We need our own standard-size digital servo for the online shop. People steer model cars and boats with it and build small robot joints. Plan on 100,000 a year. What comes back today has stripped teeth, a motor burnt out in a jammed joint, or a lead pulled off. So a stall on a full pack must do no harm, and the lead has to take a tug. It ships in a padded bag, so it should survive a 1 m drop onto a hard floor, shaft end included. Expect dust and grit; we won't claim it's waterproof.

The page will say 6.5 kg cm (0.64 N m) stall torque at 6 V, drawing 9.3 W. Packs run from 4.8 to 6.6 V. Unloaded at 6 V I want 60 degrees in 0.18 s or less. It should hold 1.8 kg cm (0.18 N m) for ten minutes. Travel is 180 degrees for the usual 0.5 to 2.5 ms pulse, with no more than 1.5 degrees of slop at the shaft when new. Keep it under 65 g with the lead.

It has to fit what people already own: a 41 x 20.5 mm frame opening (the lead goes through first, on a tilt), and four open-ended 4.4 mm holes on 49 x 10 mm for rubber grommets. The shaft sits on the centreline, 10.2 mm from the middle of the holes toward the lead, with the common 25-tooth, 5.9 mm spline and an M3 centre screw. Stay within 30 mm below the mounting face and 18 mm above it. The lead is 300 mm, with a three-socket plug at 2.54 mm pitch for 0.64 mm square pins. We'd sell it at about $18, so parts and assembly must stay under $6. How and where it's made is up to you.

# The design

**What 0.64 N m asks of a 20 mm wide box**

The opening leaves about 18 mm between walls, so the motor comes first. The largest round can that fits is 17 mm across. At $6 it has to be a brushed iron-core motor; a coreless or brushless one would take too much of the budget. The 9.3 W limit at 6 V sets the resistance: 3.7 ohm in the winding and 0.18 ohm in lead and bridge give 6 / 3.88 = 1.55 A. Such a motor then gives 3.92 mN m stalled and 18,000 rpm free.

Torque and speed bracket the gear ratio. I assume that four meshes and three plain bores pass 0.68 with worn grease. Torque needs at least 0.64 / (0.00392 x 0.68) = 240:1. Sixty degrees in 0.18 s is 333 degrees a second, and the motor makes 108,000, so the ratio may be 324:1 at most, before the time to get up to speed is counted. I aim between them.

The worst load isn't the rating. At 6.6 V with fresh grease, efficiency nearer 0.83, the output stalls at about 0.98 N m. Teeth, pins and stops are sized for that.

**Folding 274:1 onto two pins**

A motor lying along the case would need a crown gear, whose mesh depth depends on where the motor sits endways. Standing it parallel to the output keeps every stage a spur pair, and its 20 mm length fits within the 30 mm allowed below the mounting face.

Three stages would need about 6.5:1 each. With 10-tooth pinions the last wheel has 65 teeth, 26 mm across at module 0.4, and it doesn't fit. Four stages do: 10:53, 12:48 and 12:48 at module 0.3, then 13:42 at module 0.4, together 274:1.

Laid out in a row, their centre distances add up to 38.45 mm, and I have about 20.6 mm between motor and output. So the train folds back and forth between two pins, 11 and 20 mm from the output axis, with the motor at 20.45 mm. Gear 1 lies lowest on the centre pin. Gear 2, on the outer pin, is shaped like a hat, because that pin stands on a hood right above the motor's pinion. Gear 3 goes upside down on the centre pin, above gear 1, with its wheel over the output teeth. The shaft ends 16 mm above the mounting face.

Moulded acetal gears would be cheapest. At 0.98 N m the last mesh carries 0.98 / 0.0084 = 117 N on 2.8 mm of face. With a form factor of about 0.33 that is 117 / (2.8 x 0.4 x 0.33) = 317 MPa at the tooth root. Acetal is out, and brass has no margin. I estimate flank pressure near 1550 MPa, so both gears of the last two stages are case-hardening steel. The second mesh carries only 12 N on 1.2 mm, about 100 MPa, so wheels 1 and 2 stay brass, which is cheaper to cut.

The pins are stock needle rollers, 1.5 mm across. The last mesh bends the centre pin by 124 x 4.9 x 3.6 / 8.5 = 257 N mm, or 780 MPa, and the load on gear 3's wheel adds about a tenth. Hardened bearing steel yields near 1,700 MPa and takes that; soft rod doesn't. Brass bushes spread the load into the plastic at three of the four pin ends; the outer pin's lower end is pressed into the hood itself.

The output gear carries teeth, stop rib, spline and a D-shaped hole for the position sensor. That hole is blind, so no broach can pass through it. At 100,000 a year metal injection moulding makes it all in one piece; then it is tapped, hardened and ground where the bearings sit. The spline root, bored for M3, sees about 37 MPa in torsion.

**Shells, bearings and the stop**

An aluminium case would carry heat away better. The three shells hold roughly 10 cm³, so aluminium adds about 13 g and takes 55 g to 68 g. I mould them in PA6 with 30 % glass, and the tools pay off at this volume. Snap hooks could open in a drop; four 2 x 30 mm screws run from the base through the middle case and bite 6 mm into the top cover.

The mounting tabs belong to the top cover, which also holds the upper bearing, so the larger share of a horn load goes straight to the frame. A 6.5 kg pull on a 10 mm horn is 64 N. With bearings 7 mm apart, the upper one takes 64 x 11.55 / 7 = 106 N, plus up to 23 N from the teeth. A plain plastic bore would wear into wobble, so I use an MR106 above and an MR95 below. Small bearings like these have static ratings of very roughly 150 to 200 N. Both are held by the case on crush ribs and slide on the gear, so no press force passes through the balls.

The sensor could turn only 220 degrees, and its own end stops would break first. A rib on the output gear therefore meets two buttresses in the cover at 105 degrees each way. At 0.98 N m that is 150 N on 2.1 x 1.8 mm, 40 MPa, which the nylon bears: damp, it stands about 100.

**Position, wires and closing up**

A magnetic encoder doesn't wear, but a carbon potentiometer is cheaper. It sits under the deck on the output axis and reads the shaft itself, not the motor. Three ribs in the D-hole grip its shaft without play. Its body floats 0.2 mm a side until the shaft has centred it; then two screws clamp it.

The board lies beside the motor. Its bridge is good for 4 A against 1.7 A at stall, and the controller cuts the drive when the shaft stands still at full power. All wiring stays below the deck. The base and middle case squeeze a soft grommet onto the lead.

Assembly starts with the middle case: bush, gear 1, pins, lower bearing and motor, then gear 2, output gear, gear 3, grease and top cover. Turned over, it takes the potentiometer, board, grommet and base. For service, four screws free the base, and slack in the potentiometer's wires lets the board lift out.

**Against the brief**

- Stall torque: met by calculation, 0.00392 x 274 x 0.68 = 0.73 N m.
- Stall power: met, 9.3 W.
- Speed: 60 degrees in 0.154 s at steady speed. From rest, the rotor's inertia (roughly 7e-8 kg m²) adds about 0.03 s and misses 0.18 s; a lighter rotor or a ratio near 250:1 is needed, then a test.
- Holding 0.18 N m: about 0.38 A and 0.54 W in the winding; temperature to be tested.
- Supply and pulse range: designed in, to be tested at 4.8 and 6.6 V.
- Travel: met, with 15 degrees to each stop.
- Slop: tooth clearance alone gives 0.44 degrees; with pin play I expect 0.9, and seats at their far limit add 0.44. To be tested.
- Mass: met by estimate, about 55 g.
- Opening: at nominal size the case fits, 40.6 x 20.4 mm over the labels, but with only 0.07 mm a side across the width; the mould must hold that, or the labels be sunk. Tilting the grommet through is to be tested.
- Height: met, 26.7 mm below the mounting face and 16 mm above.
- Holes, shaft position, spline, lead and plug: met (4.4 mm on 49 x 10; 10.2 mm; 25 teeth, 5.9 mm, M3; 300 mm; 2.54 mm).
- Drop: missed on the shaft end until the deck has the ledge described below; then to be tested.
- Lead tug and grit: to be tested. The seams overlap, except for 8 mm a side at gear 1, but the shaft's exit has no seal; it needs one, or a shielded bearing, and the plain stretches of seam need a bead of sealant.
- Stall without harm: tooth stress allows a steady one, with 317 MPa at the root against about 430, and 1550 on the flanks against 2400 for brief loads; the bearings under a short horn and the cut-off are to be tested.
- Cost: not costed; parts and assembly must be priced before release. The brushed motor, potentiometer, stock pins, brass wheels and moulded case serve it.

Weak spots: there is no clutch, so a kerb strike goes straight into the teeth; that shock is still to be worked out, and may call for a slipping horn. A fall on the shaft end loads the lower bearing endways: 0.54 J stopped in 1 mm is 540 N, far too much, so the deck needs a ledge close under the gear's skirt. A 6.6 V stall on a 10 mm horn puts up to 197 N on the upper bearing or, at another horn angle, 154 N on the smaller lower one, at the edge of what I expect them to take; if the maker's ratings are lower, larger ones must go in. Bearing and pin seats may lie 0.06 mm off; at that limit the last mesh loses 0.044 mm, all its tooth clearance, and only bore play is left. If the first mouldings come near it, the mould's seats must be corrected.

design.py (build123d, millimetres) builds the pieces and their assembly, and ends with product, the parts list, where each made piece names the folder of its shop programs. Its other words: bodies: what moves as one, the first standing still; joins: how the copies of a body hold; joints: a tree, each at 0 in the pose drawn; stops: copies that meet at the end of a range; couples: gears, screws, belts and cables; cables: drawn only; order: each copy with the way it comes from, and how far; show: about six seconds of the product at work; stands: false if it is held, hung or bolted down; mounted: what a wall, door or bench holds; yearly: how many are made in a year; spec: the ratings, loads, sizes and flows of such a product; drives: what moves each axis; tools: tool points with their payload; tolerances: datums, sizes and fits that matter, by piece. Part 1 of 2:

FILE: design.py
"""Standard-size digital servo, 0.64 N m, with four metal spur stages.

The pieces are drawn in the servo's own frame: Z along the output shaft from the feet of the base, +Y toward the lead.
"""
import math

from build123d import *


# Case
CASE_W, CASE_L, CASE_R = 19.8, 40.2, 1.0  # at the upper seam
CASE_Y = -10.2  # middle of the case, from the output axis
WALL, COVER_WALL = 1.2, 1.1
DRAFT, COVER_DRAFT = 0.5, 1.5
FOOT_H, LOWER_SEAM, UPPER_SEAM = 0.6, 4.2, 25.5
FOOT_D, FOOT_BLEND_R = 4.2, 2.0  # the feet rise gently from the base
EDGE_R, SMALL_R, BLEND_R, SEAM_BREAK = 0.4, 0.25, 0.2, 0.15
LEAD_IN = 0.3  # at the mouths of bores and seats
INSIDE_R, ROOM_R = 0.3, 0.5
JOINT_PLAY = 0.08  # a side, at the lips
CRUSH = 0.05  # a side: the play of a ribbed seat, and how far its ribs are crushed
CRUSH_RIBS, CRUSH_RIB_R, NOSE_CRUSH = 8, 0.3, 0.03  # the small seat of the motor's nose bears less crush
TONGUE_H, TONGUE_INSET = 0.6, 0.65
LIP_H, LIP_W, LIP_GAP = 0.6, 0.8, 8.0
DECK_T = 1.3
FLARE = (UPPER_SEAM - LOWER_SEAM) * math.tan(math.radians(DRAFT))
FLOOR_Z = FOOT_H + WALL
DECK_Z = UPPER_SEAM - DECK_T
TONGUE_Z = LOWER_SEAM + TONGUE_H
END_Y = CASE_Y + CASE_L / 2 + FLARE  # the lead's end wall, at the lower seam

# Top cover
SHOULDER_Z, DRUM_Z, PAD_Z = 34.5, 36.5, 37.2
DRUM_D, DRUM_FOOT_Z = 19.7, 27.5
PLATEAU_W, PLATEAU_END, PLATEAU_R, WAIST_R, ARC_D = 18.4, -24.6, 0.9, 3.0, 13.3
PAD_W, PAD_L, PAD_Y, PAD_R, BUMP_D = 18.0, 13.0, -17.9, 0.7, 4.1
RECESS_W, RECESS_L, RECESS_DEPTH = 16.2, 10.8, 0.2
BOSSES = ((13.4, 37.7), (11.0, 38.5))  # diameter, height
SHAFT_HOLE_D = 6.3
GEAR_ROOM_D = 17.9

# Mounting tabs: the standard servo pattern, four open holes for rubber grommets
TAB_Z, TAB_T, TAB_W, TAB_L, TAB_R = 26.7, 2.4, 18.4, 54.4, 2.0
HOLE_D, HOLE_GAP, HOLES_ACROSS, HOLES_ALONG = 4.4, 2.6, 10.0, 49.0
RIB_W, RIB_H, RIB_TOE, RIB_R = 1.2, 1.6, 0.2, 0.15
TAB_EDGE_R, GAP_R = 0.2, 0.3

# Case screws
SCREW_D, SCREW_L, SCREW_HEAD_D, SCREW_HEAD_H, SCREW_PITCH = 2.0, 30.0, 3.2, 1.3, 0.6
SCREWS_ACROSS, SCREWS_ALONG, SCREW_SEAT_Z = 15.2, 35.6, 1.5
SCREW_CLEAR_D, SCREW_PILOT_D, SCREW_WAIST_Z = 2.2, 1.7, 9.0
COLUMN_R = 2.15

# Gear train: module, pinion's teeth, wheel's teeth, from the motor to the output
STAGES = ((0.3, 10, 53), (0.3, 12, 48), (0.3, 12, 48), (0.4, 13, 42))
PRESSURE_ANGLE, SHIFT = 20, 0.35  # pinions are shifted out, wheels in
BACKLASH = (0.03, 0.03, 0.025, 0.02)  # off each tooth, by stage; with the pins' play the output rocks by 0.9 degrees
# Both gears of the last two stages are case hardened: their flanks carry 1550 MPa in a stall at 6.6 V, and 710 at the lasting torque.
CENTRES = [m * (pinion + wheel) / 2 for m, pinion, wheel in STAGES]
CENTRE_Y = -CENTRES[3]
OUTER_Y = CENTRE_Y - CENTRES[2]
MOTOR_Y = CENTRE_Y - CENTRES[0]
SEAT_ZONE = 0.12  # the seats of pins, bearings and motor lie in a zone of this diameter, measured from the centre pin's seat
END_PLAY = 0.1  # the gears of each pin float by three times this
WHEEL_1_T, WHEEL_2_T, WHEEL_3_T = 1.0, 1.2, 1.5
PINION_1_L, PINION_2_L, PINION_3_L, MOTOR_PINION_L = 3.2, 4.2, 5.0, 2.0
HAT_D, HAT_BORE, HAT_H, HAT_T, HAT_CHAMFER = 9.8, 8.2, 4.5, 2.0, 0.3
STUB_D = {1: 3.9, 2: 3.9, 3: 5.6}  # the pinions' teeth, turned down, are the splines in their wheels
WHEEL_BORE = {1: 3.2, 2: 3.2, 3: 4.9}  # the hardened wheel stands clear of its pinion's root fillets
STUB_PRESS = {1: 0.04, 2: 0.04, 3: 0.02}  # interference on a diameter; the hardened wheel takes less than the brass ones
REAMED_PRESS, KNURL_PRESS = 0.02, 0.04  # interference on a diameter: in reamed holes, and of knurls
CHAMFER, MOTOR_PINION_LEAD_IN = 0.15, 0.2  # all that the thin rims of the small turned pieces allow
GEAR_1_Z, GEAR_2_Z = 26.0, 27.6
GEAR_3_Z = GEAR_1_Z + PINION_1_L + END_PLAY
MOTOR_PINION_Z = 25.2

# Gear pins and their bushes
PIN_D, CENTRE_PIN_L, OUTER_PIN_L, GEAR_BORE = 1.5, 11.8, 7.8, 1.52
BUSH_D, BUSH_L, BUSH_BORE, BUSH_BOSS_D = 3.0, 1.8, 1.51, 4.8
OUTER_PIN_PRESS, PIN_END_PLAY = 0.015, 0.3  # both pins are pressed in at the deck, and slide in the cover's bushes
DECK_BUSH_Z = GEAR_1_Z - END_PLAY - BUSH_L
COVER_BUSH_Z = GEAR_3_Z + PINION_3_L + END_PLAY
OUTER_PIN_Z = COVER_BUSH_Z + BUSH_L - PIN_END_PLAY - OUTER_PIN_L
HOOD_D, HOOD_CEILING_Z, HOOD_T, HOOD_FRONT, PIN_BOSS_D, WELL_D = 6.8, 27.5, 1.0, 0.9, 3.4, 4.8

# Output gear; its end is the Futaba 25-tooth spline with an M3 centre screw
SPLINE_TEETH, SPLINE_D, SPLINE_ROOT_D, SPLINE_TOP_Z, SPLINE_L = 25, 5.9, 5.3, 42.7, 4.6
HORN_THREAD, HORN_TAP_DRILL, HORN_THREAD_L, HORN_HOLE_L, HORN_SINK_D = 3.0, 2.5, 6.0, 7.5, 3.2
OUTPUT_Z, SKIRT_D, SKIRT_H, OUTPUT_FACE, COLLAR_D, COLLAR_H = 27.6, 10.6, 1.8, 2.8, 6.7, 6.9
UPPER_BEARING, LOWER_BEARING = (6.0, 10.0, 2.5), (5.0, 9.0, 2.5)  # open MR106 and MR95: bore, outside, width
OUTPUT_END_PLAY, BEARING_RELIEF = 0.1, 0.3
JOURNAL_D, SEAT_D = 5.99, 9.01  # both bearings are pressed into the case and slide on the gear, so that no press goes through their balls
RUN_OUT_W, RUN_OUT_DEPTH = 0.5, 0.1  # for the grinding wheel, at the shoulders of journal and seat
UPPER_BEARING_Z = OUTPUT_Z + COLLAR_H + OUTPUT_END_PLAY
POST_SHOULDER_D = 5.8
TRAVEL, OVERTRAVEL = 90, 15  # degrees each way; the braked motor stops from full speed within 12
STOP_W, STOP_H, STOP_R = 2.0, 2.1, 7.6  # the rib on the output wheel: width, height and reach
STOP_LUG_Z, STOP_LUG_R, STOP_HEEL, STOP_TAIL, STOP_CORE = 32.5, 5.5, 1.6, (8.9, -8.0), (7.2, -4.2)  # the cover's buttresses

# Motor
MOTOR_D, MOTOR_L, MOTOR_FACE_Z, MOTOR_SHAFT_D = 17.0, 20.0, 23.5, 1.5
MOTOR_NOSE_D, MOTOR_NOSE_H, MOTOR_TAGS, MOTOR_TAG_H = 5.0, 1.4, 11.0, 1.4
MOTOR_SCREW_D, MOTOR_SCREW_L, MOTOR_SCREWS, MOTOR_SCREW_CLEAR_D = 1.6, 4.0, 11.0, 1.8
MOTOR_SEAT_W, CRADLE_W, CRADLE_H, RIB_T = 4.0, 12.0, 7.0, 0.9
CRADLE_PLAY, MOTOR_BACK_PLAY = 0.2, 0.3
MOTOR_BACK_Z = MOTOR_FACE_Z - MOTOR_L

# Potentiometer
POT_W, POT_L, POT_H, POT_Y = 9.6, 11.0, 4.5, -0.7  # the body lies off its shaft, and fits its pocket one way only
POT_SHAFT_D, POT_FLAT, POT_SHAFT_L, POT_KEY_L = 3.0, 2.4, 8.8, 3.0
POT_TAG_PITCH, POT_TAG_Y, POT_TAG_H = 2.5, -3.8, 1.5
POT_SCREW_D, POT_SCREW_L, POT_SCREW_HEAD_D, POT_SCREWS, POT_PILOT_D = 1.7, 4.0, 4.2, 13.0, 1.4
POT_KEY_RIBS, POT_KEY_ENTRY = 1.4, 0.7  # between the two ribs that bite the shaft's flat; the plain length before them
POT_EAR_W, POT_EAR_T = 3.4, 0.6
POT_FLOAT, POT_GAP = 0.2, 0.1  # play a side in pocket and ears, so that the shaft centres it on the gear before the screws clamp it; gap to the deck
POT_FACE_Z = DECK_Z - POT_GAP
POT_Z = POT_FACE_Z - POT_H

# Control board
BOARD_W, BOARD_FROM, BOARD_TO, BOARD_R, BOARD_T, BOARD_Z = 17.2, -11.5, 8.4, 1.0, 1.0, 8.0
BOARD_NOTCH = (5.2, 5.2)  # inner corner of the notches round the screw columns
LEDGE_X, LEDGE_YS, LEDGE_W, POST_W = 7.6, (-8.0, 4.4), 1.2, 1.6
PIP_D, PIP_H = 0.8, 0.3  # crushed against the board as the base is screwed on
LEAD_PADS = ((-2.0, 4.0), (0.0, 4.0), (2.0, 4.0))  # signal, plus, ground
MOTOR_PADS = ((-5.5, -8.4), (5.5, -8.4))
POT_PADS = ((-7.0, -1.0), (-7.0, 0.8), (-7.0, 2.6))  # ground, wiper, 3.3 V
WIRE_HOLE_D = 0.8

# Grommet, lead and plug
FLANGE_W, FLANGE_H, FLANGE_T, FLANGE_R = 8.1, 4.0, 1.0, 0.8
NOSE_ROOT, NOSE_TIP, NOSE_L = (7.0, 3.4), (5.2, 2.6), 5.0
NOTCH_W, NOTCH_H, NOTCH_R = 5.8, 3.0, 0.5
NECK_SQUEEZE = 0.4  # the case closes the grommet's neck by so much, onto the lead
LEAD_WIRE_D, SLOT_PLAY = 1.2, 0.1  # the grommet's slot is so much wider than the lead until the case squeezes it
MOTOR_WIRE_D, POT_WIRE_D, POT_WIRE_BEND_R = 0.9, 0.7, 2.2
LOOP_R, LOOP_RISE, LOOP_YAW = 48.0, 10.0, 0.6
PLUG_W, PLUG_T, PLUG_L, PLUG_PITCH = 7.9, 2.6, 14.0, 2.54  # JR plug for 0.64 square pins

# Labels
LABEL_T = 0.1
TOP_LABEL = (15.3, 10.2, 1.6)  # across, along, corner
SIDE_LABEL = (20.0, 37.0, 1.0)  # one on each side

UP = (Align.CENTER, Align.CENTER, Align.MIN)
DOWN = (Align.CENTER, Align.CENTER, Align.MAX)


def level(z):
    return Plane.XY.offset(z)


def hanging(z):
    """A plane at that height from which features grow downward."""
    return Plane((0, 0, z), x_dir=(-1, 0, 0), z_dir=(0, 0, -1))


def across(y):
    """A plane across the lead, facing +Y."""
    return Plane((0, y, 0), x_dir=(-1, 0, 0), z_dir=(0, 1, 0))


def edges_at(shape, z):
    return shape.edges().filter_by(lambda e: abs(e.bounding_box().min.Z - z) < 1e-3 and abs(e.bounding_box().max.Z - z) < 1e-3)


def polar(radius, degrees):
    return radius * math.cos(math.radians(degrees)), radius * math.sin(math.radians(degrees))


SCREW_PLACES = [(sx * SCREWS_ACROSS / 2, CASE_Y + sy * SCREWS_ALONG / 2) for sx in (-1, 1) for sy in (-1, 1)]
MOTOR_SCREW_PLACES = [(s * MOTOR_SCREWS / 2, MOTOR_Y) for s in (-1, 1)]
POT_SCREW_PLACES = [(s * POT_SCREWS / 2, 0) for s in (-1, 1)]


def plan(plane, inset=0.0):
    """The case's outline at the upper seam, set in by so much."""
    with BuildSketch(plane) as outline:
        with Locations((0, CASE_Y)):
            RectangleRounded(CASE_W - 2 * inset, CASE_L - 2 * inset, max(CASE_R - inset, EDGE_R))
    return outline.sketch


def room_plan(plane, inset, column_r, corner_r=ROOM_R):
    """The outline inside the walls, less the four screw columns."""
    with BuildSketch(plane) as outline:
        with Locations((0, CASE_Y)):
            Rectangle(CASE_W - 2 * inset, CASE_L - 2 * inset)
            with GridLocations(SCREWS_ACROSS + 2 * column_r, SCREWS_ALONG + 2 * column_r, 2, 2):
                RectangleRounded(4 * column_r, 4 * column_r, column_r, mode=Mode.SUBTRACT)
        if corner_r:
            fillet(outline.vertices().filter_by(lambda v: max(abs(v.X) - CASE_W / 2, abs(v.Y - CASE_Y) - CASE_L / 2) > -inset - 1e-3), corner_r)
    return outline.sketch


def plateau_plan(z, inset=0.0):
    """The drum over the output gear, the plateau over gear 3 and the arc over gear 2."""
    with BuildSketch(level(z)) as outline:
        Circle(DRUM_D / 2 - inset)
        with Locations((0, (PLATEAU_END + inset) / 2)):
            Rectangle(PLATEAU_W - 2 * inset, -PLATEAU_END - inset)
        fillet(outline.vertices().filter_by(lambda v: CENTRE_Y < v.Y < -1), WAIST_R)
        fillet(outline.vertices().filter_by(lambda v: v.Y < OUTER_Y), max(PLATEAU_R - inset, EDGE_R))
        with Locations((0, OUTER_Y)):
            Circle(ARC_D / 2 - inset)
        fillet(outline.vertices().filter_by(lambda v: v.Y < OUTER_Y and 1 < abs(v.X) < ARC_D / 2), EDGE_R)
    return outline.sketch


def drafted(sketch, height, end_r=0.0):
    """A prism from the sketch whose sides lean in by the mould's draft, with its far edge rounded."""
    base = Plane(sketch.face())
    with BuildPart() as prism:
        extrude(sketch, height)
        draft(prism.faces().filter_by(lambda f: abs(f.normal_at().Z) < 0.5), base, DRAFT)
        if end_r:
            fillet(edges_at(prism, base.offset(height).origin.Z), end_r)
    return prism.part


def grommet_notch():
    with BuildSketch(across(END_Y - 2 * WALL)) as notch:
        with Locations((0, LOWER_SEAM)):
            RectangleRounded(NOTCH_W, NOTCH_H, NOTCH_R)
    return notch.sketch


def ribbed(z, d, y=0.0, bore=True, crush=CRUSH):
    """The section of a seat or post, whose crush ribs take up the moulding's tolerance"""
    side = 1 if bore else -1
    with BuildSketch(level(z)) as section:
        with Locations((0, y)):
            Circle(d / 2 + side * CRUSH)
            with PolarLocations(d / 2 + side * (CRUSH_RIB_R - crush), CRUSH_RIBS):
                Circle(CRUSH_RIB_R, mode=Mode.SUBTRACT if bore else Mode.ADD)
    return section.sketch


def lead_in(d, size=LEAD_IN):
    """A 45 degree chamfer for the mouth of a hole that opens upward at the current locations."""
    Cone(d / 2 - size, d / 2 + size, 2 * size, align=DOWN, mode=Mode.SUBTRACT)


# ---------------------------------------------------------------- case


def make_top_cover():
    bore, seat_d, seat_w = UPPER_BEARING
    ceiling, tab_top = DRUM_Z - COVER_WALL, TAB_Z + TAB_T
    drum = drafted(plateau_plan(DRUM_FOOT_Z), DRUM_Z - DRUM_FOOT_Z, SMALL_R)
    with BuildPart() as pad:
        with BuildSketch(level(ceiling)):
            with Locations((0, PAD_Y)):
                RectangleRounded(PAD_W, PAD_L, PAD_R)
            with Locations((0, PAD_Y + PAD_L / 2)):
                Circle(BUMP_D / 2)
        extrude(amount=PAD_Z - ceiling)
        fillet(edges_at(pad, PAD_Z), SMALL_R)
        with BuildSketch(level(PAD_Z)):
            with Locations((0, PAD_Y)):
                RectangleRounded(RECESS_W, RECESS_L, EDGE_R)
        extrude(amount=-RECESS_DEPTH, mode=Mode.SUBTRACT)
    with BuildPart() as tabs:
        with BuildSketch(level(TAB_Z), mode=Mode.PRIVATE) as outline:
            with Locations((0, CASE_Y)):
                RectangleRounded(TAB_W, TAB_L, TAB_R)
                with GridLocations(HOLES_ACROSS, HOLES_ALONG, 2, 2):
                    Circle(HOLE_D / 2, mode=Mode.SUBTRACT)
                with GridLocations(HOLES_ACROSS, TAB_L, 2, 2):
                    Rectangle(HOLE_GAP, HOLE_D, mode=Mode.SUBTRACT)
            fillet(outline.vertices().filter_by(lambda v: abs(abs(abs(v.X) - HOLES_ACROSS / 2) - HOLE_GAP / 2) < 1e-3), GAP_R)
        add(drafted(outline.sketch, TAB_T, TAB_EDGE_R))
        with BuildSketch(Plane.YZ.shift_origin((0, CASE_Y, 0))):
            toe, heel = TAB_L / 2 - SMALL_R, CASE_L / 2 - SMALL_R
            Polygon((-toe, TAB_Z + 1), (toe, TAB_Z + 1), (toe, tab_top + RIB_TOE), (heel, tab_top + RIB_H), (-heel, tab_top + RIB_H), (-toe, tab_top + RIB_TOE), align=None)
        extrude(amount=RIB_W / 2, both=True)
        fillet(tabs.edges().filter_by(lambda e: e.bounding_box().min.Z > tab_top + 0.1 and e.length > 2 * RIB_W), RIB_R)
    with BuildPart() as cover:
        extrude(plan(level(UPPER_SEAM)), TAB_Z - UPPER_SEAM)
        chamfer(edges_at(cover, UPPER_SEAM), SEAM_BREAK)
        extrude(plan(level(TAB_Z)), SHOULDER_Z - TAB_Z, taper=COVER_DRAFT)
        fillet(edges_at(cover, SHOULDER_Z), EDGE_R)
        add([drum, pad.part, tabs.part])
        for (d, top), root in zip(BOSSES, (DRUM_Z, BOSSES[0][1])):
            with Locations((0, 0, root)):
                Cylinder(d / 2, top - root, align=UP)
            fillet(edges_at(cover, top), SMALL_R)
            fillet(edges_at(cover, root).filter_by(GeomType.CIRCLE).filter_by(lambda e: abs(2 * e.radius - d) < 1e-3), BLEND_R)

        # The gear room
        add(drafted(room_plan(level(UPPER_SEAM), COVER_WALL + JOINT_PLAY, COLUMN_R), SHOULDER_Z - COVER_WALL - UPPER_SEAM, INSIDE_R), mode=Mode.SUBTRACT)
        add(drafted(plateau_plan(SHOULDER_Z - 2, WALL), ceiling - SHOULDER_Z + 2, INSIDE_R), mode=Mode.SUBTRACT)
        with BuildSketch(level(UPPER_SEAM), mode=Mode.PRIVATE) as gear_room:
            Circle(GEAR_ROOM_D / 2)
        add(drafted(gear_room.sketch, ceiling - UPPER_SEAM, INSIDE_R), mode=Mode.SUBTRACT)

        # Bosses for the bearing and the two bushes
        with BuildSketch(level(UPPER_BEARING_Z)):
            Circle(seat_d / 2 + COVER_WALL)
            with Locations((0, CENTRE_Y), (0, OUTER_Y)):
                Circle(BUSH_BOSS_D / 2)
        extrude(amount=ceiling - UPPER_BEARING_Z)

        # Two cored buttresses, tied to roof and wall, stop the output gear's rib
        with BuildSketch(level(STOP_LUG_Z)):
            stop = Rot(0, 0, 90 - TRAVEL - OVERTRAVEL)
            corners = [(STOP_LUG_R, -STOP_HEEL), (STOP_LUG_R, 0), ((DRUM_D - COVER_WALL) / 2, 0)]
            Polygon(STOP_TAIL, *[(stop * Pos(r, t - STOP_W / 2)).position for r, t in corners[::-1]], align=None)
            with Locations(STOP_CORE):
                Circle(COVER_WALL / 2, mode=Mode.SUBTRACT)
            mirror(about=Plane.YZ)
        extrude(amount=ceiling - STOP_LUG_Z)

        # Seats, each with a lead-in, and the pilot holes of the case screws
        extrude(ribbed(UPPER_BEARING_Z, seat_d), seat_w, mode=Mode.SUBTRACT)
        with Locations(hanging(UPPER_BEARING_Z)):
            Cylinder((seat_d + bore) / 4, seat_w + BEARING_RELIEF, align=DOWN, mode=Mode.SUBTRACT)
            Hole(SHAFT_HOLE_D / 2)
            lead_in(seat_d)
            with Locations((0, CENTRE_Y), (0, OUTER_Y)):
                Cylinder((BUSH_D - KNURL_PRESS) / 2, COVER_BUSH_Z + BUSH_L - UPPER_BEARING_Z, align=DOWN, mode=Mode.SUBTRACT)
                lead_in(BUSH_D, 0.2)
        with Locations(hanging(UPPER_SEAM)), Locations(*SCREW_PLACES):
            Cylinder(SCREW_PILOT_D / 2, SCREW_SEAT_Z + SCREW_L + 1 - UPPER_SEAM, align=DOWN, mode=Mode.SUBTRACT)
            lead_in(SCREW_PILOT_D)
    return cover.part


def pinion_well():
    """The ribbed seat that centres the motor's nose without play, and the room for its pinion in the hood"""
    with BuildPart() as well:
        extrude(ribbed(MOTOR_FACE_Z, MOTOR_NOSE_D, MOTOR_Y, crush=NOSE_CRUSH), UPPER_SEAM - MOTOR_FACE_Z)
        with BuildSketch(level(UPPER_SEAM)):
            with Locations((0, MOTOR_Y)):
                Circle(WELL_D / 2)
        extrude(amount=HOOD_CEILING_Z - UPPER_SEAM, taper=DRAFT)
    return well.part


def make_middle_case():
    post_d, _, post_h = LOWER_BEARING
    slope = math.tan(math.radians(DRAFT))
    with BuildPart() as case:
        extrude(plan(level(LOWER_SEAM), -FLARE), UPPER_SEAM - LOWER_SEAM, taper=DRAFT)
        chamfer(edges_at(case, LOWER_SEAM) + edges_at(case, UPPER_SEAM), SEAM_BREAK)

        # The room under the deck, and a rebate for the base's tongue
        add(drafted(room_plan(level(LOWER_SEAM), WALL - FLARE, COLUMN_R - FLARE), DECK_Z - LOWER_SEAM, INSIDE_R), mode=Mode.SUBTRACT)
        extrude(plan(level(LOWER_SEAM), TONGUE_INSET - FLARE), TONGUE_H, mode=Mode.SUBTRACT)
        extrude(grommet_notch(), 3 * WALL, mode=Mode.SUBTRACT)

        # The lip that locates the top cover runs round its screw bosses, and stops short of gear 1
        extrude(room_plan(level(UPPER_SEAM), COVER_WALL + 2 * JOINT_PLAY, COLUMN_R + JOINT_PLAY), LIP_H)
        extrude(room_plan(level(UPPER_SEAM), COVER_WALL + 2 * JOINT_PLAY + LIP_W, COLUMN_R + JOINT_PLAY + LIP_W, 0), LIP_H, mode=Mode.SUBTRACT)
        with Locations((0, CENTRE_Y, UPPER_SEAM)):
            Box(CASE_W, LIP_GAP, LIP_H, align=UP, mode=Mode.SUBTRACT)

        # Motor seat and cradle, and the boss of the centre bush
        with BuildSketch(hanging(DECK_Z)):
            with Locations((0, MOTOR_Y)):
                SlotCenterToCenter(MOTOR_SCREWS, MOTOR_SEAT_W)
                Circle(HOOD_D / 2 + 0.5)
            with Locations((0, CENTRE_Y)):
                Circle(BUSH_BOSS_D / 2)
        extrude(amount=DECK_Z - MOTOR_FACE_Z)
        with BuildSketch(hanging(DECK_Z)):
            with Locations((0, MOTOR_Y)):
                Circle(MOTOR_D / 2 + CRADLE_PLAY + RIB_T)
                Circle(MOTOR_D / 2 + CRADLE_PLAY, mode=Mode.SUBTRACT)
                Rectangle(CRADLE_W, MOTOR_D, align=(Align.CENTER, Align.MIN), mode=Mode.INTERSECT)
        extrude(amount=CRADLE_H, taper=DRAFT)

        # The potentiometer's pocket, tied to the walls by the two bosses on which its ears lie
        ear_z = POT_Z + POT_EAR_T
        with BuildSketch(hanging(DECK_Z)):
            with Locations((0, POT_Y)):
                RectangleRounded(POT_W + 2 * WALL, POT_L + 2 * WALL, WALL)
            Rectangle(CASE_W - WALL, POT_EAR_W)
        extrude(amount=DECK_Z - ear_z, taper=DRAFT)
        for play, depth, taper in ((POT_FLOAT, DECK_Z - ear_z, DRAFT), (POT_FLOAT + LEAD_IN, LEAD_IN, 45)):
            with BuildSketch(level(ear_z)):
                with Locations((0, POT_Y)):
                    RectangleRounded(POT_W + 2 * play, POT_L + 2 * play, EDGE_R + play)
            extrude(amount=depth, taper=taper, mode=Mode.SUBTRACT)
        with Locations(hanging(ear_z)), Locations(*POT_SCREW_PLACES):
            Cylinder(POT_PILOT_D / 2, DECK_Z - ear_z + 0.2, align=DOWN, mode=Mode.SUBTRACT)
            lead_in(POT_PILOT_D, CHAMFER)

        # Four ribs end in the ledges on which the board lies
        with BuildSketch(hanging(DECK_Z)):
            rib_l = CASE_W / 2 - WALL / 2 - LEDGE_X
            with Locations(*[(s * (LEDGE_X + rib_l / 2), y) for s in (-1, 1) for y in (*LEDGE_YS, LEDGE_YS[1] + 1)]):
                Rectangle(rib_l, LEDGE_W)
        extrude(amount=DECK_Z - BOARD_Z - BOARD_T, taper=DRAFT)

        # The lower bearing's post; its shoulder is cut back to pass gear 1
        with BuildSketch(level(UPPER_SEAM)):
            Circle(POST_SHOULDER_D / 2)
            with Locations((0, -post_d / 2 - 0.1)):
                Rectangle(POST_SHOULDER_D, 1, align=(Align.CENTER, Align.MAX), mode=Mode.SUBTRACT)
        extrude(amount=OUTPUT_Z - UPPER_SEAM)
        fillet(edges_at(case, UPPER_SEAM).filter_by(lambda e: abs(e.center().Y) < post_d and abs(e.center().X) < post_d), INSIDE_R)
        extrude(ribbed(OUTPUT_Z, post_d, bore=False), post_h - 0.4)
        with Locations((0, 0, OUTPUT_Z)):
            Cylinder(post_d / 2 - CRUSH, post_h, align=UP)
        chamfer(edges_at(case, OUTPUT_Z + post_h), 0.3)
        with BuildSketch(level(DECK_Z)):
            Circle(POT_SHAFT_D / 2 + POT_FLOAT)
        extrude(amount=OUTPUT_Z + post_h - DECK_Z, taper=DRAFT, mode=Mode.SUBTRACT)
        with Locations(hanging(DECK_Z)):
            lead_in(POT_SHAFT_D + 2 * POT_FLOAT)

        # The centre bush's seat
        with Locations((0, CENTRE_Y, DECK_BUSH_Z + BUSH_L - 0.2)):
            Cylinder(BUSH_BOSS_D / 2, DECK_T, align=DOWN)
            Cylinder((BUSH_D - KNURL_PRESS) / 2, BUSH_L - 0.2, align=DOWN, mode=Mode.SUBTRACT)
            lead_in(BUSH_D, 0.2)

        # The hood over the motor pinion is open toward gear 1 and carries the outer pin
        with BuildSketch(level(UPPER_SEAM)):
            with Locations((0, MOTOR_Y)):
                Circle(HOOD_D / 2)
            with Locations((0, MOTOR_Y + HOOD_FRONT)):
                Rectangle(HOOD_D, HOOD_D, align=(Align.CENTER, Align.MIN), mode=Mode.SUBTRACT)
        extrude(amount=HOOD_CEILING_Z + HOOD_T - UPPER_SEAM, taper=DRAFT)
        pin_boss_z = GEAR_2_Z + HAT_H - HAT_T - 2 * END_PLAY
        with Locations((0, OUTER_Y, pin_boss_z)):
            Cylinder(PIN_BOSS_D / 2, pin_boss_z - HOOD_CEILING_Z, align=DOWN)
            Cylinder((PIN_D - OUTER_PIN_PRESS) / 2, pin_boss_z - OUTER_PIN_Z, align=DOWN, mode=Mode.SUBTRACT)
            lead_in(PIN_D)
        add(pinion_well(), mode=Mode.SUBTRACT)
        with Locations(hanging(MOTOR_FACE_Z)), Locations((0, MOTOR_Y)):
            lead_in(MOTOR_NOSE_D)
        with Locations(level(UPPER_SEAM)), Locations(*MOTOR_SCREW_PLACES):
            Cylinder(MOTOR_SCREW_CLEAR_D / 2, UPPER_SEAM - MOTOR_FACE_Z, align=DOWN, mode=Mode.SUBTRACT)

        # The screw holes widen both ways from a waist
        with Locations(level(SCREW_WAIST_Z)), Locations(*SCREW_PLACES):
            above, below, r = UPPER_SEAM - SCREW_WAIST_Z, SCREW_WAIST_Z - TONGUE_Z, SCREW_CLEAR_D / 2
            Cone(r, r + above * slope, above, align=UP, mode=Mode.SUBTRACT)
            Cone(r + below * slope, r, below, align=DOWN, mode=Mode.SUBTRACT)
    return case.part


def make_bottom_cover():
    run = math.sqrt(FOOT_H * (4 * FOOT_BLEND_R - FOOT_H))
    with BuildPart() as relief:
        with Locations((0, CASE_Y)):
            Box(2 * CASE_W, 2 * CASE_L, FOOT_H, align=UP)
        with BuildPart(mode=Mode.PRIVATE) as foot:
            with BuildSketch(Plane.XZ):
                with BuildLine():
                    rim, waist, toe = (FOOT_D / 2, 0), (FOOT_D / 2 + run / 2, FOOT_H / 2), (FOOT_D / 2 + run, FOOT_H)
                    TangentArc(rim, waist, tangent=(1, 0))
                    TangentArc(toe, waist, tangent=(-1, 0))
                    Polyline(toe, (0, FOOT_H), (0, 0), rim)
                make_face()
            revolve(axis=Axis.Z)
        with Locations(*SCREW_PLACES):
            add(foot.part, mode=Mode.SUBTRACT)
    with BuildPart() as base:
        extrude(plan(hanging(LOWER_SEAM), -FLARE), LOWER_SEAM, taper=COVER_DRAFT)
        chamfer(edges_at(base, LOWER_SEAM), SEAM_BREAK)
        add(relief.part, mode=Mode.SUBTRACT)
        sides = base.faces().filter_by(lambda f: f.bounding_box().size.Z > 2 * FOOT_H)
        fillet(sides.edges().filter_by(lambda e: e.bounding_box().max.Z < FOOT_H + 0.01), EDGE_R)

        # Tongue and room
        extrude(plan(level(LOWER_SEAM), TONGUE_INSET + JOINT_PLAY - FLARE), TONGUE_H)
        add(drafted(room_plan(hanging(TONGUE_Z), WALL + JOINT_PLAY - FLARE, COLUMN_R - 0.1), TONGUE_Z - FLOOR_Z, INSIDE_R), mode=Mode.SUBTRACT)
        extrude(grommet_notch(), 3 * WALL, mode=Mode.SUBTRACT)

        # Two arc ribs stand behind the motor, and four posts hold the board on its ledges
        with BuildSketch(level(FLOOR_Z)):
            with Locations((0, MOTOR_Y)):
                Circle(MOTOR_TAGS / 2)
                Circle(MOTOR_TAGS / 2 - RIB_T, mode=Mode.SUBTRACT)
                Rectangle(MOTOR_TAGS / 2, MOTOR_D, mode=Mode.INTERSECT)
        extrude(amount=MOTOR_BACK_Z - MOTOR_BACK_PLAY - FLOOR_Z)
        posts, post_top = [(s * LEDGE_X, y) for s in (-1, 1) for y in LEDGE_YS], BOARD_Z + CRUSH - PIP_H
        with BuildSketch(level(FLOOR_Z)):
            with Locations(*posts):
                Rectangle(POST_W, LEDGE_W)
        extrude(amount=post_top - FLOOR_Z, taper=DRAFT)
        with Locations(level(post_top)), Locations(*posts):
            Cone(PIP_D / 2, PIP_D / 4, PIP_H, align=UP)
        with BuildSketch(level(FLOOR_Z)):
            with Locations(*[(s * (LEDGE_X + LEDGE_W), y) for s in (-1, 1) for y in LEDGE_YS]):
                Rectangle(LEDGE_W, RIB_T)
            with Locations(*[(s * (LEDGE_X + LEDGE_W / 2), LEDGE_YS[1] + RIB_T) for s in (-1, 1)]):
                Rectangle(2 * LEDGE_W, LEDGE_W)
        extrude(amount=LOWER_SEAM - FLOOR_Z)

        with Locations(hanging(0)), Locations(*SCREW_PLACES):
            CounterBoreHole(SCREW_CLEAR_D / 2, SCREW_HEAD_D / 2 + 0.1, SCREW_SEAT_Z, TONGUE_Z)
    return base.part


def lead_slot(back):
    """The lead's way through the grommet, with a funnel at the tip of the nose."""
    tip, slot_h = FLANGE_T + NOSE_L, LEAD_WIRE_D + SLOT_PLAY
    with BuildPart() as slot:
        for y, h in ((back, slot_h), (tip - LEAD_IN, slot_h), (tip, slot_h + LEAD_IN)):
            with BuildSketch(across(y)):
                SlotCenterToCenter(2 * LEAD_WIRE_D, h)
        loft(ruled=True)
    return slot.part


def make_grommet():
    """Along +Y from the outer face of the end wall."""
    neck_l = WALL + 0.1
    with BuildPart() as grommet:
        for start in (0, -neck_l - FLANGE_T):
            with BuildSketch(across(start)):
                RectangleRounded(FLANGE_W, FLANGE_H, FLANGE_R)
            extrude(amount=FLANGE_T)
        fillet(grommet.faces().sort_by(Axis.Y)[-1].edges(), 0.2)
        with BuildSketch(across(-neck_l)):
            RectangleRounded(NOTCH_W + NECK_SQUEEZE, NOTCH_H + NECK_SQUEEZE, NOTCH_R + NECK_SQUEEZE / 2)
        extrude(amount=neck_l)
        for y, (w, h) in ((FLANGE_T, NOSE_ROOT), (FLANGE_T + NOSE_L, NOSE_TIP)):
            with BuildSketch(across(y)):
                RectangleRounded(w, h, 0.4 * h)
        loft()
        add(lead_slot(-neck_l - FLANGE_T), mode=Mode.SUBTRACT)
    return grommet.part


def label(width, length, corner):
    with BuildPart() as film:
        with BuildSketch():
            RectangleRounded(width, length, corner)
        extrude(amount=LABEL_T)
    return film.part


def make_top_label():
    return label(*TOP_LABEL)


def make_side_label():
    return label(*SIDE_LABEL)


# ---------------------------------------------------------------- gears


def pinion_of(stage):
    module, teeth, _ = STAGES[stage]
    return module, teeth, SHIFT, BACKLASH[stage]


def wheel_of(stage):
    module, _, teeth = STAGES[stage]
    return module, teeth, -SHIFT, BACKLASH[stage]


def tip_d(module, teeth, shift, _):
    return module * (teeth + 2 + 2 * shift)


def root_d(module, teeth, shift, _):
    return module * (teeth - 2.5 + 2 * shift)


def half_tooth(module, teeth, shift, backlash, radius):
    """Degrees from the middle of a tooth to its involute flank, at that radius."""
    pressure = math.radians(PRESSURE_ANGLE)
    thickness = module * (math.pi / 2 + 2 * shift * math.tan(pressure)) - backlash
    there = math.acos(min(module * teeth / 2 * math.cos(pressure) / radius, 1))
    return math.degrees(thickness / (module * teeth) + math.tan(pressure) - pressure - math.tan(there) + there)


def gear_outline(gear, z=0.0):
    """Spur teeth, the first on +X."""
    module, teeth = gear[:2]
    root, tip, pitch = root_d(*gear) / 2, tip_d(*gear) / 2, 360 / teeth
    start = max(module * teeth / 2 * math.cos(math.radians(PRESSURE_ANGLE)), root)
    radii = (start, (start + tip) / 2, tip)
    edges = []
    for k in range(teeth):
        flanks = [[polar(r, k * pitch + side * half_tooth(*gear, r)) for r in radii] for side in (-1, 1)]
        foot = half_tooth(*gear, start)
        edges += [Edge.make_three_point_arc(*flank) for flank in flanks]
        edges.append(Edge.make_three_point_arc(flanks[0][-1], polar(tip, k * pitch), flanks[1][-1]))
        edges.append(Edge.make_three_point_arc(polar(root, k * pitch + foot), polar(root, (k + 0.5) * pitch), polar(root, (k + 1) * pitch - foot)))
        if start > root:
            edges += [Edge.make_line(polar(root, k * pitch + side * foot), polar(start, k * pitch + side * foot)) for side in (-1, 1)]
    with BuildSketch(level(z)) as outline:
        add(Face(Wire(edges)))
    return outline.sketch


def spline_bore(number):
    """The broached bore that takes the stub of that pinion. It follows the flanks, and presses on the turned tips."""
    gear = pinion_of(number)
    inner, outer, pitch = WHEEL_BORE[number] / 2, (STUB_D[number] - STUB_PRESS[number]) / 2, 360 / gear[1]
    with BuildSketch() as bore:
        with BuildLine():
            for k in range(gear[1]):
                flanks = [[polar(r, k * pitch + side * half_tooth(*gear, r)) for r in (inner, (inner + outer) / 2, outer)] for side in (-1, 1)]
                ThreePointArc(*flanks[0])
                ThreePointArc(flanks[0][-1], polar(outer, k * pitch), flanks[1][-1])
                ThreePointArc(*flanks[1])
                Line(flanks[1][0], polar(inner, (k + 1) * pitch - half_tooth(*gear, inner)))
        make_face()
    return bore.sketch


def pinion_blank(number, length, stub_l):
    """The turned outline, as radius and height from the end of the stub."""
    stub, tip = STUB_D[number] / 2, tip_d(*pinion_of(number)) / 2
    return [(stub - CHAMFER, 0), (stub, CHAMFER), (stub, stub_l), (tip, stub_l), (tip, length - CHAMFER), (tip - CHAMFER, length)]


def pinion(number, length, stub_l, mouth):
    """The teeth run through the stub, where they are turned down to a spline. The pin enters at the mouth."""
    blank = pinion_blank(number, length, stub_l)
    outside = blank[3][0] + 1
    with BuildPart() as part:
        extrude(gear_outline(pinion_of(number)), length)
        with BuildSketch(Plane.XZ):
            Polygon(*blank[:3], (outside, stub_l), (outside, 0), align=None)
        revolve(axis=Axis.Z, mode=Mode.SUBTRACT)
        with BuildSketch(Plane.XZ):
            Polygon(blank[-1], (outside, length - CHAMFER - 1), (outside, length), align=None)
        revolve(axis=Axis.Z, mode=Mode.SUBTRACT)
        Hole(GEAR_BORE / 2)
        with Locations(mouth):
            lead_in(GEAR_BORE)
    return part.part


def flat_wheel(number, thickness):
    with BuildPart() as part:
        extrude(gear_outline(wheel_of(number - 1)), thickness)
        extrude(spline_bore(number), thickness, mode=Mode.SUBTRACT)
    return part.part


def make_motor_pinion():
    """Tough steel, whose thin rim bears the press."""
    with BuildPart() as part:
        extrude(gear_outline(pinion_of(0)), MOTOR_PINION_L)
        Hole((MOTOR_SHAFT_D - REAMED_PRESS) / 2)
        with Locations(hanging(0)):
            lead_in(MOTOR_SHAFT_D - REAMED_PRESS, MOTOR_PINION_LEAD_IN)
    return part.part


def make_pinion_1():
    return pinion(1, PINION_1_L, WHEEL_1_T, level(PINION_1_L))


def make_pinion_2():
    return pinion(2, PINION_2_L, HAT_T, hanging(0))


def make_pinion_3():
    return pinion(3, PINION_3_L, WHEEL_3_T, level(PINION_3_L))


def make_wheel_1():
    return flat_wheel(1, WHEEL_1_T)


def make_wheel_2():
    """A hat that covers the hood."""
    with BuildPart() as part:
        extrude(gear_outline(wheel_of(1)), WHEEL_2_T)
        Cylinder(HAT_D / 2, HAT_H, align=UP)
        chamfer(edges_at(part, HAT_H), HAT_CHAMFER)
        Cylinder(HAT_BORE / 2, HAT_H - HAT_T, align=UP, mode=Mode.SUBTRACT)
        extrude(spline_bore(2), HAT_H, mode=Mode.SUBTRACT)
    return part.part


def make_wheel_3():
    return flat_wheel(3, WHEEL_3_T)


def key_hole(z, play=CRUSH, ribs=False):
    """The D-hole for the potentiometer's shaft. Three ribs bite the shaft, so that the feedback has no play."""
    flat, rib = POT_FLAT - POT_SHAFT_D / 2, CRUSH_RIB_R - CRUSH
    with BuildSketch(level(z)) as section:
        Circle(POT_SHAFT_D / 2 + play)
        with Locations((0, flat + play)):
            Rectangle(2 * POT_SHAFT_D, POT_SHAFT_D, align=(Align.CENTER, Align.MIN), mode=Mode.SUBTRACT)
        if ribs:
            with Locations((-POT_KEY_RIBS / 2, flat + rib), (POT_KEY_RIBS / 2, flat + rib), (0, -POT_SHAFT_D / 2 - rib)):
                Circle(CRUSH_RIB_R, mode=Mode.SUBTRACT)
    return section.sketch


def spline_outline(z, less=0.0):
    """Vee teeth with rounded crests."""
    pitch, tip, root = 360 / SPLINE_TEETH, SPLINE_D / 2 - less, SPLINE_ROOT_D / 2 - less
    with BuildSketch(level(z)) as outline:
        with BuildLine():
            for k in range(SPLINE_TEETH):
                at = lambda radius, share: polar(radius, 90 + (k + share) * pitch)
                ThreePointArc(at(tip - 0.07, -0.16), at(tip, 0), at(tip - 0.07, 0.16))
                Polyline(at(tip - 0.07, 0.16), at(root, 0.42), at(root, 0.58), at(tip - 0.07, 0.84))
        make_face()
    return outline.sketch


def output_body(stock=0.0):
    """The output gear as moulded, from the rim of its skirt upward; stock is left on journal and seat."""
    seat_w = LOWER_BEARING[2]
    top, mouth = SPLINE_TOP_Z - OUTPUT_Z, seat_w + BEARING_RELIEF
    with BuildPart() as gear:
        Cylinder(SKIRT_D / 2, SKIRT_H, align=UP)
        extrude(gear_outline(wheel_of(3), SKIRT_H), OUTPUT_FACE)
        Cylinder(COLLAR_D / 2, COLLAR_H, align=UP)
        with Locations((0, 0, SKIRT_H + OUTPUT_FACE)):
            Box(STOP_W, STOP_R, STOP_H, align=(Align.CENTER, Align.MIN, Align.MIN))
        Cylinder(JOURNAL_D / 2 + stock, top - SPLINE_L, align=UP)
        loft([spline_outline(top - SPLINE_L, -0.02), spline_outline(top, 0.03)], ruled=True)
        with Locations(hanging(0)):
            Cylinder(SEAT_D / 2 - stock, seat_w, align=DOWN, mode=Mode.SUBTRACT)
            Cylinder(LOWER_BEARING[1] / 2 - 0.6, mouth, align=DOWN, mode=Mode.SUBTRACT)
            lead_in(SEAT_D)

        # The flat finds its place in the plain part of the D-hole before the ribs bite
        loft([key_hole(mouth, CRUSH + LEAD_IN), key_hole(mouth + LEAD_IN)], ruled=True, mode=Mode.SUBTRACT)
        extrude(key_hole(mouth), POT_KEY_ENTRY, mode=Mode.SUBTRACT)
        extrude(key_hole(mouth, ribs=True), DECK_Z + POT_SHAFT_L + 0.3 - OUTPUT_Z - mouth, mode=Mode.SUBTRACT)
    return gear.part


def make_output_gear():
    with BuildPart() as gear:
        add(output_body())
        with Locations((0, 0, SPLINE_TOP_Z - OUTPUT_Z)):
            Cylinder(HORN_TAP_DRILL / 2, HORN_HOLE_L, align=DOWN, mode=Mode.SUBTRACT)
            Cylinder(HORN_THREAD / 2, HORN_THREAD_L, align=DOWN, mode=Mode.SUBTRACT)
            lead_in(HORN_THREAD, (HORN_SINK_D - HORN_THREAD) / 2)
        with BuildSketch(Plane.XZ):
            with Locations((JOURNAL_D / 2, COLLAR_H + RUN_OUT_W / 2), (SEAT_D / 2, LOWER_BEARING[2] - RUN_OUT_W / 2)):
                Rectangle(2 * RUN_OUT_DEPTH, RUN_OUT_W)
        revolve(axis=Axis.Z, mode=Mode.SUBTRACT)
    return gear.part


def bush(bore):
    """Knurled outside, to grip the nylon; alike at both ends."""
    with BuildPart() as part:
        Cylinder(BUSH_D / 2, BUSH_L, align=UP)
        chamfer(part.edges().filter_by(GeomType.CIRCLE), CHAMFER)
        Hole(bore / 2)
        with Locations(hanging(0), level(BUSH_L)):
            lead_in(bore)
    return part.part


def make_pin_bush():
    return bush(BUSH_BORE)


def make_deck_bush():
    return bush(PIN_D - REAMED_PRESS)


# ---------------------------------------------------------------- bought parts


def pin(d, length):
    with BuildPart() as part:
        Cylinder(d / 2, length, align=UP)
        chamfer(part.edges().filter_by(GeomType.CIRCLE), d / 10)
    return part.part


def make_centre_pin():
    return pin(PIN_D, CENTRE_PIN_L)


def make_outer_pin():
    return pin(PIN_D, OUTER_PIN_L)


def bearing_ring(bearing, outer):
    """The inner ring, or the outer ring with the balls."""
    bore, outside, width = bearing
    middle, ring_t, ball = (bore + outside) / 4, (outside - bore) / 6.5, (outside - bore) / 4
    with BuildPart() as ring:
        Cylinder(outside / 2 if outer else bore / 2 + ring_t, width, align=UP)
        Hole(outside / 2 - ring_t if outer else bore / 2)
        chamfer(ring.edges().filter_by(GeomType.CIRCLE).filter_by(lambda e: abs(2 * e.radius - (outside if outer else bore)) < 1e-6), 0.1)
        with Locations((0, 0, width / 2)):
            if outer:
                with PolarLocations(middle, 11):
                    Sphere(ball / 2)
            else:
                Torus(middle, ball / 2 + 0.02, mode=Mode.SUBTRACT)
    return ring.part


def make_upper_bearing_outer():
    return bearing_ring(UPPER_BEARING, True)


def make_upper_bearing_inner():
    return bearing_ring(UPPER_BEARING, False)


def make_lower_bearing_outer():
    return bearing_ring(LOWER_BEARING, True)


def make_lower_bearing_inner():
    return bearing_ring(LOWER_BEARING, False)


def pan_screw(d, length, head_d, head_h, washer_d=None):
    with BuildPart() as screw:
        Cylinder(head_d / 2, head_h, align=UP)
        fillet(edges_at(screw, head_h), 0.45 * head_h)
        if washer_d:
            Cylinder(washer_d / 2, 0.35, align=UP)
        Cylinder(d / 2, length, align=DOWN)
        chamfer(edges_at(screw, -length), d / 8)
        with BuildSketch(hanging(head_h)):
            Rectangle(0.55 * head_d, 0.16 * head_d)
            Rectangle(0.16 * head_d, 0.55 * head_d)
        extrude(amount=0.65 * head_h, mode=Mode.SUBTRACT)
    return screw.part


def make_case_screw():
    return pan_screw(SCREW_D, SCREW_L, SCREW_HEAD_D, SCREW_HEAD_H)


def make_motor_screw():
    return pan_screw(MOTOR_SCREW_D, MOTOR_SCREW_L, 2 * MOTOR_SCREW_D, 1.3)


def make_potentiometer_screw():
    return pan_screw(POT_SCREW_D, POT_SCREW_L, 3.0, 1.3, POT_SCREW_HEAD_D)


def make_motor_can():
    """Can, magnets and brush cap, from the front face downward. The cap is open for an anvil under the shaft."""
    with BuildPart() as can:
        Cylinder(MOTOR_D / 2, MOTOR_L, align=DOWN)
        fillet(edges_at(can, 0), 0.6)
        Cylinder(MOTOR_NOSE_D / 2, MOTOR_NOSE_H, align=UP)
        chamfer(edges_at(can, MOTOR_NOSE_H), 0.3)
        with Locations((0, 0, -MOTOR_L)):
            Cylinder(MOTOR_NOSE_D / 2, 1.0, align=DOWN)
            fillet(edges_at(can, -MOTOR_L - 1.0), 0.6)
            with GridLocations(MOTOR_TAGS, 0, 2, 1):
                Box(1.8, 0.4, MOTOR_TAG_H, align=DOWN)
        with Locations((0, 0, -3.0)):
            Cylinder(5.9, MOTOR_L - 4.5, align=DOWN, mode=Mode.SUBTRACT)
        with Locations((0, 0, MOTOR_NOSE_H)):
            Hole(MOTOR_SHAFT_D / 2 + 0.02)
        with GridLocations(MOTOR_SCREWS, 0, 2, 1):
            Cylinder(MOTOR_SCREW_D / 2, 2.7, align=DOWN, mode=Mode.SUBTRACT)
    return can.part


def make_motor_rotor():
    """Shaft, three-pole armature and commutator."""
    with BuildPart() as rotor:
        with BuildSketch(level(-3.1)):
            Circle(5.6)
            with PolarLocations(5.0, 3):
                Rectangle(5.0, 1.4, mode=Mode.SUBTRACT)
        extrude(amount=-11.5)
        with Locations((0, 0, -14.6)):
            Cylinder(1.8, 3.8, align=DOWN)
        with Locations((0, 0, -MOTOR_L)):
            Cylinder(MOTOR_SHAFT_D / 2, MOTOR_PINION_Z + MOTOR_PINION_L - MOTOR_BACK_Z, align=UP)
        chamfer(rotor.edges().sort_by(Axis.Z)[-1], 0.15)
    return rotor.part

def make_potentiometer_body():
    """From its front face downward, with two ears and three solder tags."""
    with BuildPart() as body:
        with BuildSketch():
            with Locations((0, POT_Y)):
                RectangleRounded(POT_W, POT_L, 1.0)
        extrude(amount=-POT_H)
        with BuildSketch(level(-POT_H)):
            SlotCenterToCenter(POT_SCREWS, POT_EAR_W)
            with Locations(*POT_SCREW_PLACES):
                Circle(POT_SCREW_D / 2 + POT_FLOAT, mode=Mode.SUBTRACT)
        extrude(amount=POT_EAR_T)
        with Locations((0, POT_TAG_Y, -POT_H)), GridLocations(POT_TAG_PITCH, 0, 3, 1):
            Box(1.0, 0.3, POT_TAG_H, align=DOWN)
        with Locations((0, 0, -1.4)):
            Cylinder(4.1, 1.8, align=DOWN, mode=Mode.SUBTRACT)
        Cylinder(POT_SHAFT_D / 2 + 0.02, 2, align=DOWN, mode=Mode.SUBTRACT)
    return body.part


def make_potentiometer_shaft():
    with BuildPart() as shaft:
        with Locations((0, 0, -1.55)):
            Cylinder(3.9, 1.5, align=DOWN)
            Cylinder(POT_SHAFT_D / 2, 1.55 + POT_SHAFT_L, align=UP)
        with Locations((0, POT_FLAT, POT_SHAFT_L)):
            Box(POT_SHAFT_D, POT_SHAFT_D, POT_KEY_L, align=DOWN, mode=Mode.SUBTRACT)
        chamfer(edges_at(shaft, POT_SHAFT_L), 0.3)
    return shaft.part


def make_plug_housing():
    """Along -Y from the face where the wires enter; two bevels key it."""
    with BuildPart() as plug:
        with BuildSketch(across(0)) as section:
            Rectangle(PLUG_W, PLUG_T)
            chamfer(section.vertices().group_by(Axis.Y)[0], 0.5)
        extrude(amount=-PLUG_L)
        for size, depth in ((1.7, PLUG_L - 1), (1.0, PLUG_L)):
            with BuildSketch(across(0)):
                with GridLocations(PLUG_PITCH, 0, 3, 1):
                    Rectangle(size, size)
            extrude(amount=-depth, mode=Mode.SUBTRACT)
        with Locations((0, -PLUG_L / 2 - 1, 0)), GridLocations(PLUG_PITCH, 0, 3, 1):
            Box(1.5, 2.4, PLUG_T, align=UP, mode=Mode.SUBTRACT)
    return plug.part


def make_plug_contact():
    """A crimp barrel and a box socket."""
    with BuildPart() as contact:
        with BuildSketch(across(-PLUG_L + 1)):
            Rectangle(1.7, 1.7)
        extrude(amount=6.5)
        with BuildSketch(across(-PLUG_L + 7.5)):
            Circle(0.8)
        extrude(amount=PLUG_L - 8)
        with BuildSketch(across(-PLUG_L + 1)):
            Rectangle(0.64, 0.64)
        extrude(amount=6, mode=Mode.SUBTRACT)
    return contact.part


# ---------------------------------------------------------------- board

BOARD_CORNERS = [(s * x, y) for s in (1, -1) for x, y in ((BOARD_W / 2, BOARD_FROM), (BOARD_W / 2, BOARD_NOTCH[1]), BOARD_NOTCH, (BOARD_NOTCH[0], BOARD_TO))[::s]]


def board_outline():
    with BuildSketch() as outline:
        Polygon(*BOARD_CORNERS, align=None)
        fillet(outline.vertices(), BOARD_R)
    return outline.sketch


def make_control_board():
    with BuildPart() as board:
        extrude(board_outline(), BOARD_T)
        with Locations(*LEAD_PADS, *MOTOR_PADS, *POT_PADS):
            Hole(WIRE_HOLE_D / 2)
    return board.part


# ---------------------------------------------------------------- places

POSE = Pos(0, 0, TAB_L / 2 - CASE_Y) * Rot(90, 0, 0)


def meshed(turn, stage, toward):
    """How far a stage's pinion is turned to mesh with its wheel, which is turned by turn and sees it in the direction toward."""
    _, pinion_teeth, wheel_teeth = STAGES[stage]
    return (toward + 180 + 180 / pinion_teeth + (toward - turn) * wheel_teeth / pinion_teeth) % (360 / pinion_teeth)


TURN_3 = meshed(0, 3, -90)
TURN_2 = meshed(TURN_3, 2, -90)
TURN_1 = meshed(TURN_2, 1, 90)
TURN_MOTOR = meshed(TURN_1, 0, -90)


def at(x, y, z, turn=0.0, flip=False):
    return POSE * Pos(x, y, z) * Rot(0, 0, turn) * Rot(180 * flip, 0, 0)


def point(x, y, z):
    return [round(v, 3) for v in (POSE * Pos(x, y, z)).position]


def way(x, y, z):
    return [x, -z, y]


def side_label_place(side):
    return POSE * Rot(0, 0, 90 - 90 * side) * Pos((CASE_W + FLARE) / 2, side * CASE_Y, (UPPER_SEAM + LOWER_SEAM) / 2) * Rot(0, 90 - DRAFT, 0)


NOSE_Y = END_Y + FLANGE_T + NOSE_L
LOOP = Pos(*point(0, NOSE_Y + LOOP_RISE, LOWER_SEAM)) * Rot(0, 0, LOOP_YAW)
LOOP_DROP = LOOP.position.Z - PLUG_T / 2
PLUG_PLACE = LOOP * Pos(0, LOOP_R - 18, -LOOP_DROP)

if __name__ == "__main__":
    pin_bush, case_screw, motor_screw, pot_screw = make_pin_bush(), make_case_screw(), make_motor_screw(), make_potentiometer_screw()
    side_label, contact = make_side_label(), make_plug_contact()
    gear_3_top = GEAR_3_Z + PINION_3_L
    assembly = Compound(children=[
        POSE * make_middle_case(),  # Middle case-1
        POSE * make_top_cover(),  # Top cover-1
        POSE * make_bottom_cover(),  # Bottom cover-1
        *[at(x, y, SCREW_SEAT_Z, flip=True) * case_screw for x, y in SCREW_PLACES],  # Case screw
        at(0, 0, OUTPUT_Z) * make_output_gear(),  # Output gear-1
        at(0, 0, UPPER_BEARING_Z) * make_upper_bearing_outer(),  # Upper bearing outer-1
        at(0, 0, UPPER_BEARING_Z) * make_upper_bearing_inner(),  # Upper bearing inner-1
        at(0, 0, OUTPUT_Z) * make_lower_bearing_outer(),  # Lower bearing outer-1
        at(0, 0, OUTPUT_Z) * make_lower_bearing_inner(),  # Lower bearing inner-1
        at(0, CENTRE_Y, gear_3_top, TURN_3, flip=True) * make_wheel_3(),  # Wheel 3-1
        at(0, CENTRE_Y, gear_3_top, TURN_3, flip=True) * make_pinion_3(),  # Pinion 3-1
        at(0, OUTER_Y, GEAR_2_Z, TURN_2) * make_wheel_2(),  # Wheel 2-1
        at(0, OUTER_Y, GEAR_2_Z + HAT_H - HAT_T, TURN_2) * make_pinion_2(),  # Pinion 2-1
        at(0, CENTRE_Y, GEAR_1_Z, TURN_1) * make_wheel_1(),  # Wheel 1-1
        at(0, CENTRE_Y, GEAR_1_Z, TURN_1) * make_pinion_1(),  # Pinion 1-1
        at(0, CENTRE_Y, DECK_BUSH_Z) * make_centre_pin(),  # Centre pin-1
        at(0, OUTER_Y, OUTER_PIN_Z) * make_outer_pin(),  # Outer pin-1
        at(0, CENTRE_Y, DECK_BUSH_Z) * make_deck_bush(),  # Deck bush-1
        *[at(0, y, COVER_BUSH_Z) * pin_bush for y in (CENTRE_Y, OUTER_Y)],  # Pin bush
        at(0, MOTOR_Y, MOTOR_FACE_Z) * make_motor_can(),  # Motor can-1
        at(0, MOTOR_Y, MOTOR_FACE_Z) * make_motor_rotor(),  # Motor rotor-1
        at(0, MOTOR_Y, MOTOR_PINION_Z, TURN_MOTOR) * make_motor_pinion(),  # Motor pinion-1
        *[at(x, y, UPPER_SEAM) * motor_screw for x, y in MOTOR_SCREW_PLACES],  # Motor screw
        at(0, 0, POT_FACE_Z) * make_potentiometer_body(),  # Potentiometer body-1
        at(0, 0, POT_FACE_Z) * make_potentiometer_shaft(),  # Potentiometer shaft-1
        *[at(x, y, POT_Z, flip=True) * pot_screw for x, y in POT_SCREW_PLACES],  # Potentiometer screw
        at(0, 0, BOARD_Z) * make_control_board(),  # Control board-1
        at(0, END_Y, LOWER_SEAM) * make_grommet(),  # Grommet-1
        PLUG_PLACE * make_plug_housing(),  # Plug housing-1
        *[PLUG_PLACE * Pos(k * PLUG_PITCH, 0, 0) * contact for k in (-1, 0, 1)],  # Plug contact
        at(0, PAD_Y, PAD_Z - RECESS_DEPTH) * make_top_label(),  # Top label-1
        *[side_label_place(side) * side_label for side in (1, -1)],  # Side label
    ])


# ---------------------------------------------------------------- wiring


def lead_wire(k, colour):
    """Wire k of the lead (-1, 0, 1): from its pad through the grommet and round the loop into the plug."""
    x = k * LEAD_WIRE_D
    through = [["case", point(*LEAD_PADS[k + 1], BOARD_Z), way(0, 0, -1)],
               ["case", point(x, END_Y - WALL - FLANGE_T - 0.1, LOWER_SEAM), way(0, 1, 0)],
               ["case", point(x, NOSE_Y + 2, LOWER_SEAM), way(0, 1, 0)]]
    loop = [(LOOP_R + polar(LOOP_R, a)[0], polar(LOOP_R, a)[1], a - 90) for a in (180, 135, 90, 45, 0)]
    loop += [(LOOP_R + polar(LOOP_R, a)[0], LOOP_R - LOOP_DROP + polar(LOOP_R, a)[1], a - 90) for a in (0, -45, -90)]
    stations = [(x, *station) for station in loop] + [(k * PLUG_PITCH, LOOP_R - 18.5, -LOOP_DROP, -180)]
    for side, y, z, heading in stations:
        here = LOOP * Pos(side, y, z)
        ahead = (here * Pos(0, *polar(1, heading))).position - here.position
        through.append(["case", [round(v, 3) for v in here.position], [round(v, 3) for v in ahead]])
    return {"d": LEAD_WIRE_D, "finish": colour, "through": through}


def motor_wire(k, colour):
    x, y = MOTOR_PADS[k]
    z = MOTOR_BACK_Z - 0.9
    return {"d": MOTOR_WIRE_D, "finish": colour, "through": [
        ["case", point(x, y, BOARD_Z), way(0, 0, -1)], ["case", point(x, y, z + 3), way(0, 0, -1)],
        ["case", point(x, y - 3, z), way(0, -1, 0)], ["case", point(x, MOTOR_Y + 0.2, z), way(0, -1, 0)]]}


def pot_wire(k, colour):
    """From its tag round a slack bend, which lets the board be lifted out to reach the potentiometer's screws."""
    x, z, r, (pad_x, pad_y) = (k - 1) * POT_TAG_PITCH, POT_Z - POT_TAG_H, POT_WIRE_BEND_R, POT_PADS[k]
    return {"d": POT_WIRE_D, "finish": colour, "through": [
        ["case", point(x, POT_TAG_Y, z), way(0, 0, -1)], ["case", point(x, POT_TAG_Y - r, z - r), way(0, -1, 0)],
        ["case", point(x, POT_TAG_Y - 2 * r, z - 2 * r), way(0, 0, -1)], ["case", point(x, POT_TAG_Y - r, z - 3 * r), way(0, 1, 0)],
        ["case", point(pad_x + r, pad_y, z - 3 * r), way(-1, 0, 0)], ["case", point(pad_x, pad_y, BOARD_Z + BOARD_T), way(0, 0, -1)]]}


RATED_ARM = 10.0
OUT, IN = way(0, 0, 1), way(0, 0, -1)
MOTOR = "brushed DC motor 17 x 20 with varistor, 6 V, 3.7 ohm, 1.6 A and 4.1 mN m stall, 18000 rpm"
POTENTIOMETER = "servo potentiometer 5 kohm, 220 degrees, 3 mm flatted acetal shaft, two mounting ears"
PLUG = "servo lead 3 x 26 AWG, 300 mm, with JR plug"
NYLON = {"material": "PA6-GF30", "finish": "#1e1e20 plastic"}
CASED = {"material": "case-hardening steel 16MnCr5", "finish": "steel"}


def hinge(name, body, y, z):
    return {"name": name, "type": "hinge", "on": "case", "moves": body, "at": point(0, y, z), "axis": OUT}


def couple(follows, drive, stage, between):
    return {"follows": follows, "drive": drive, "ratio": -STAGES[stage][2] / STAGES[stage][1], "between": between}


def put(copies, come_from, travel):
    return {"put": copies, "from": come_from, "travel": travel}
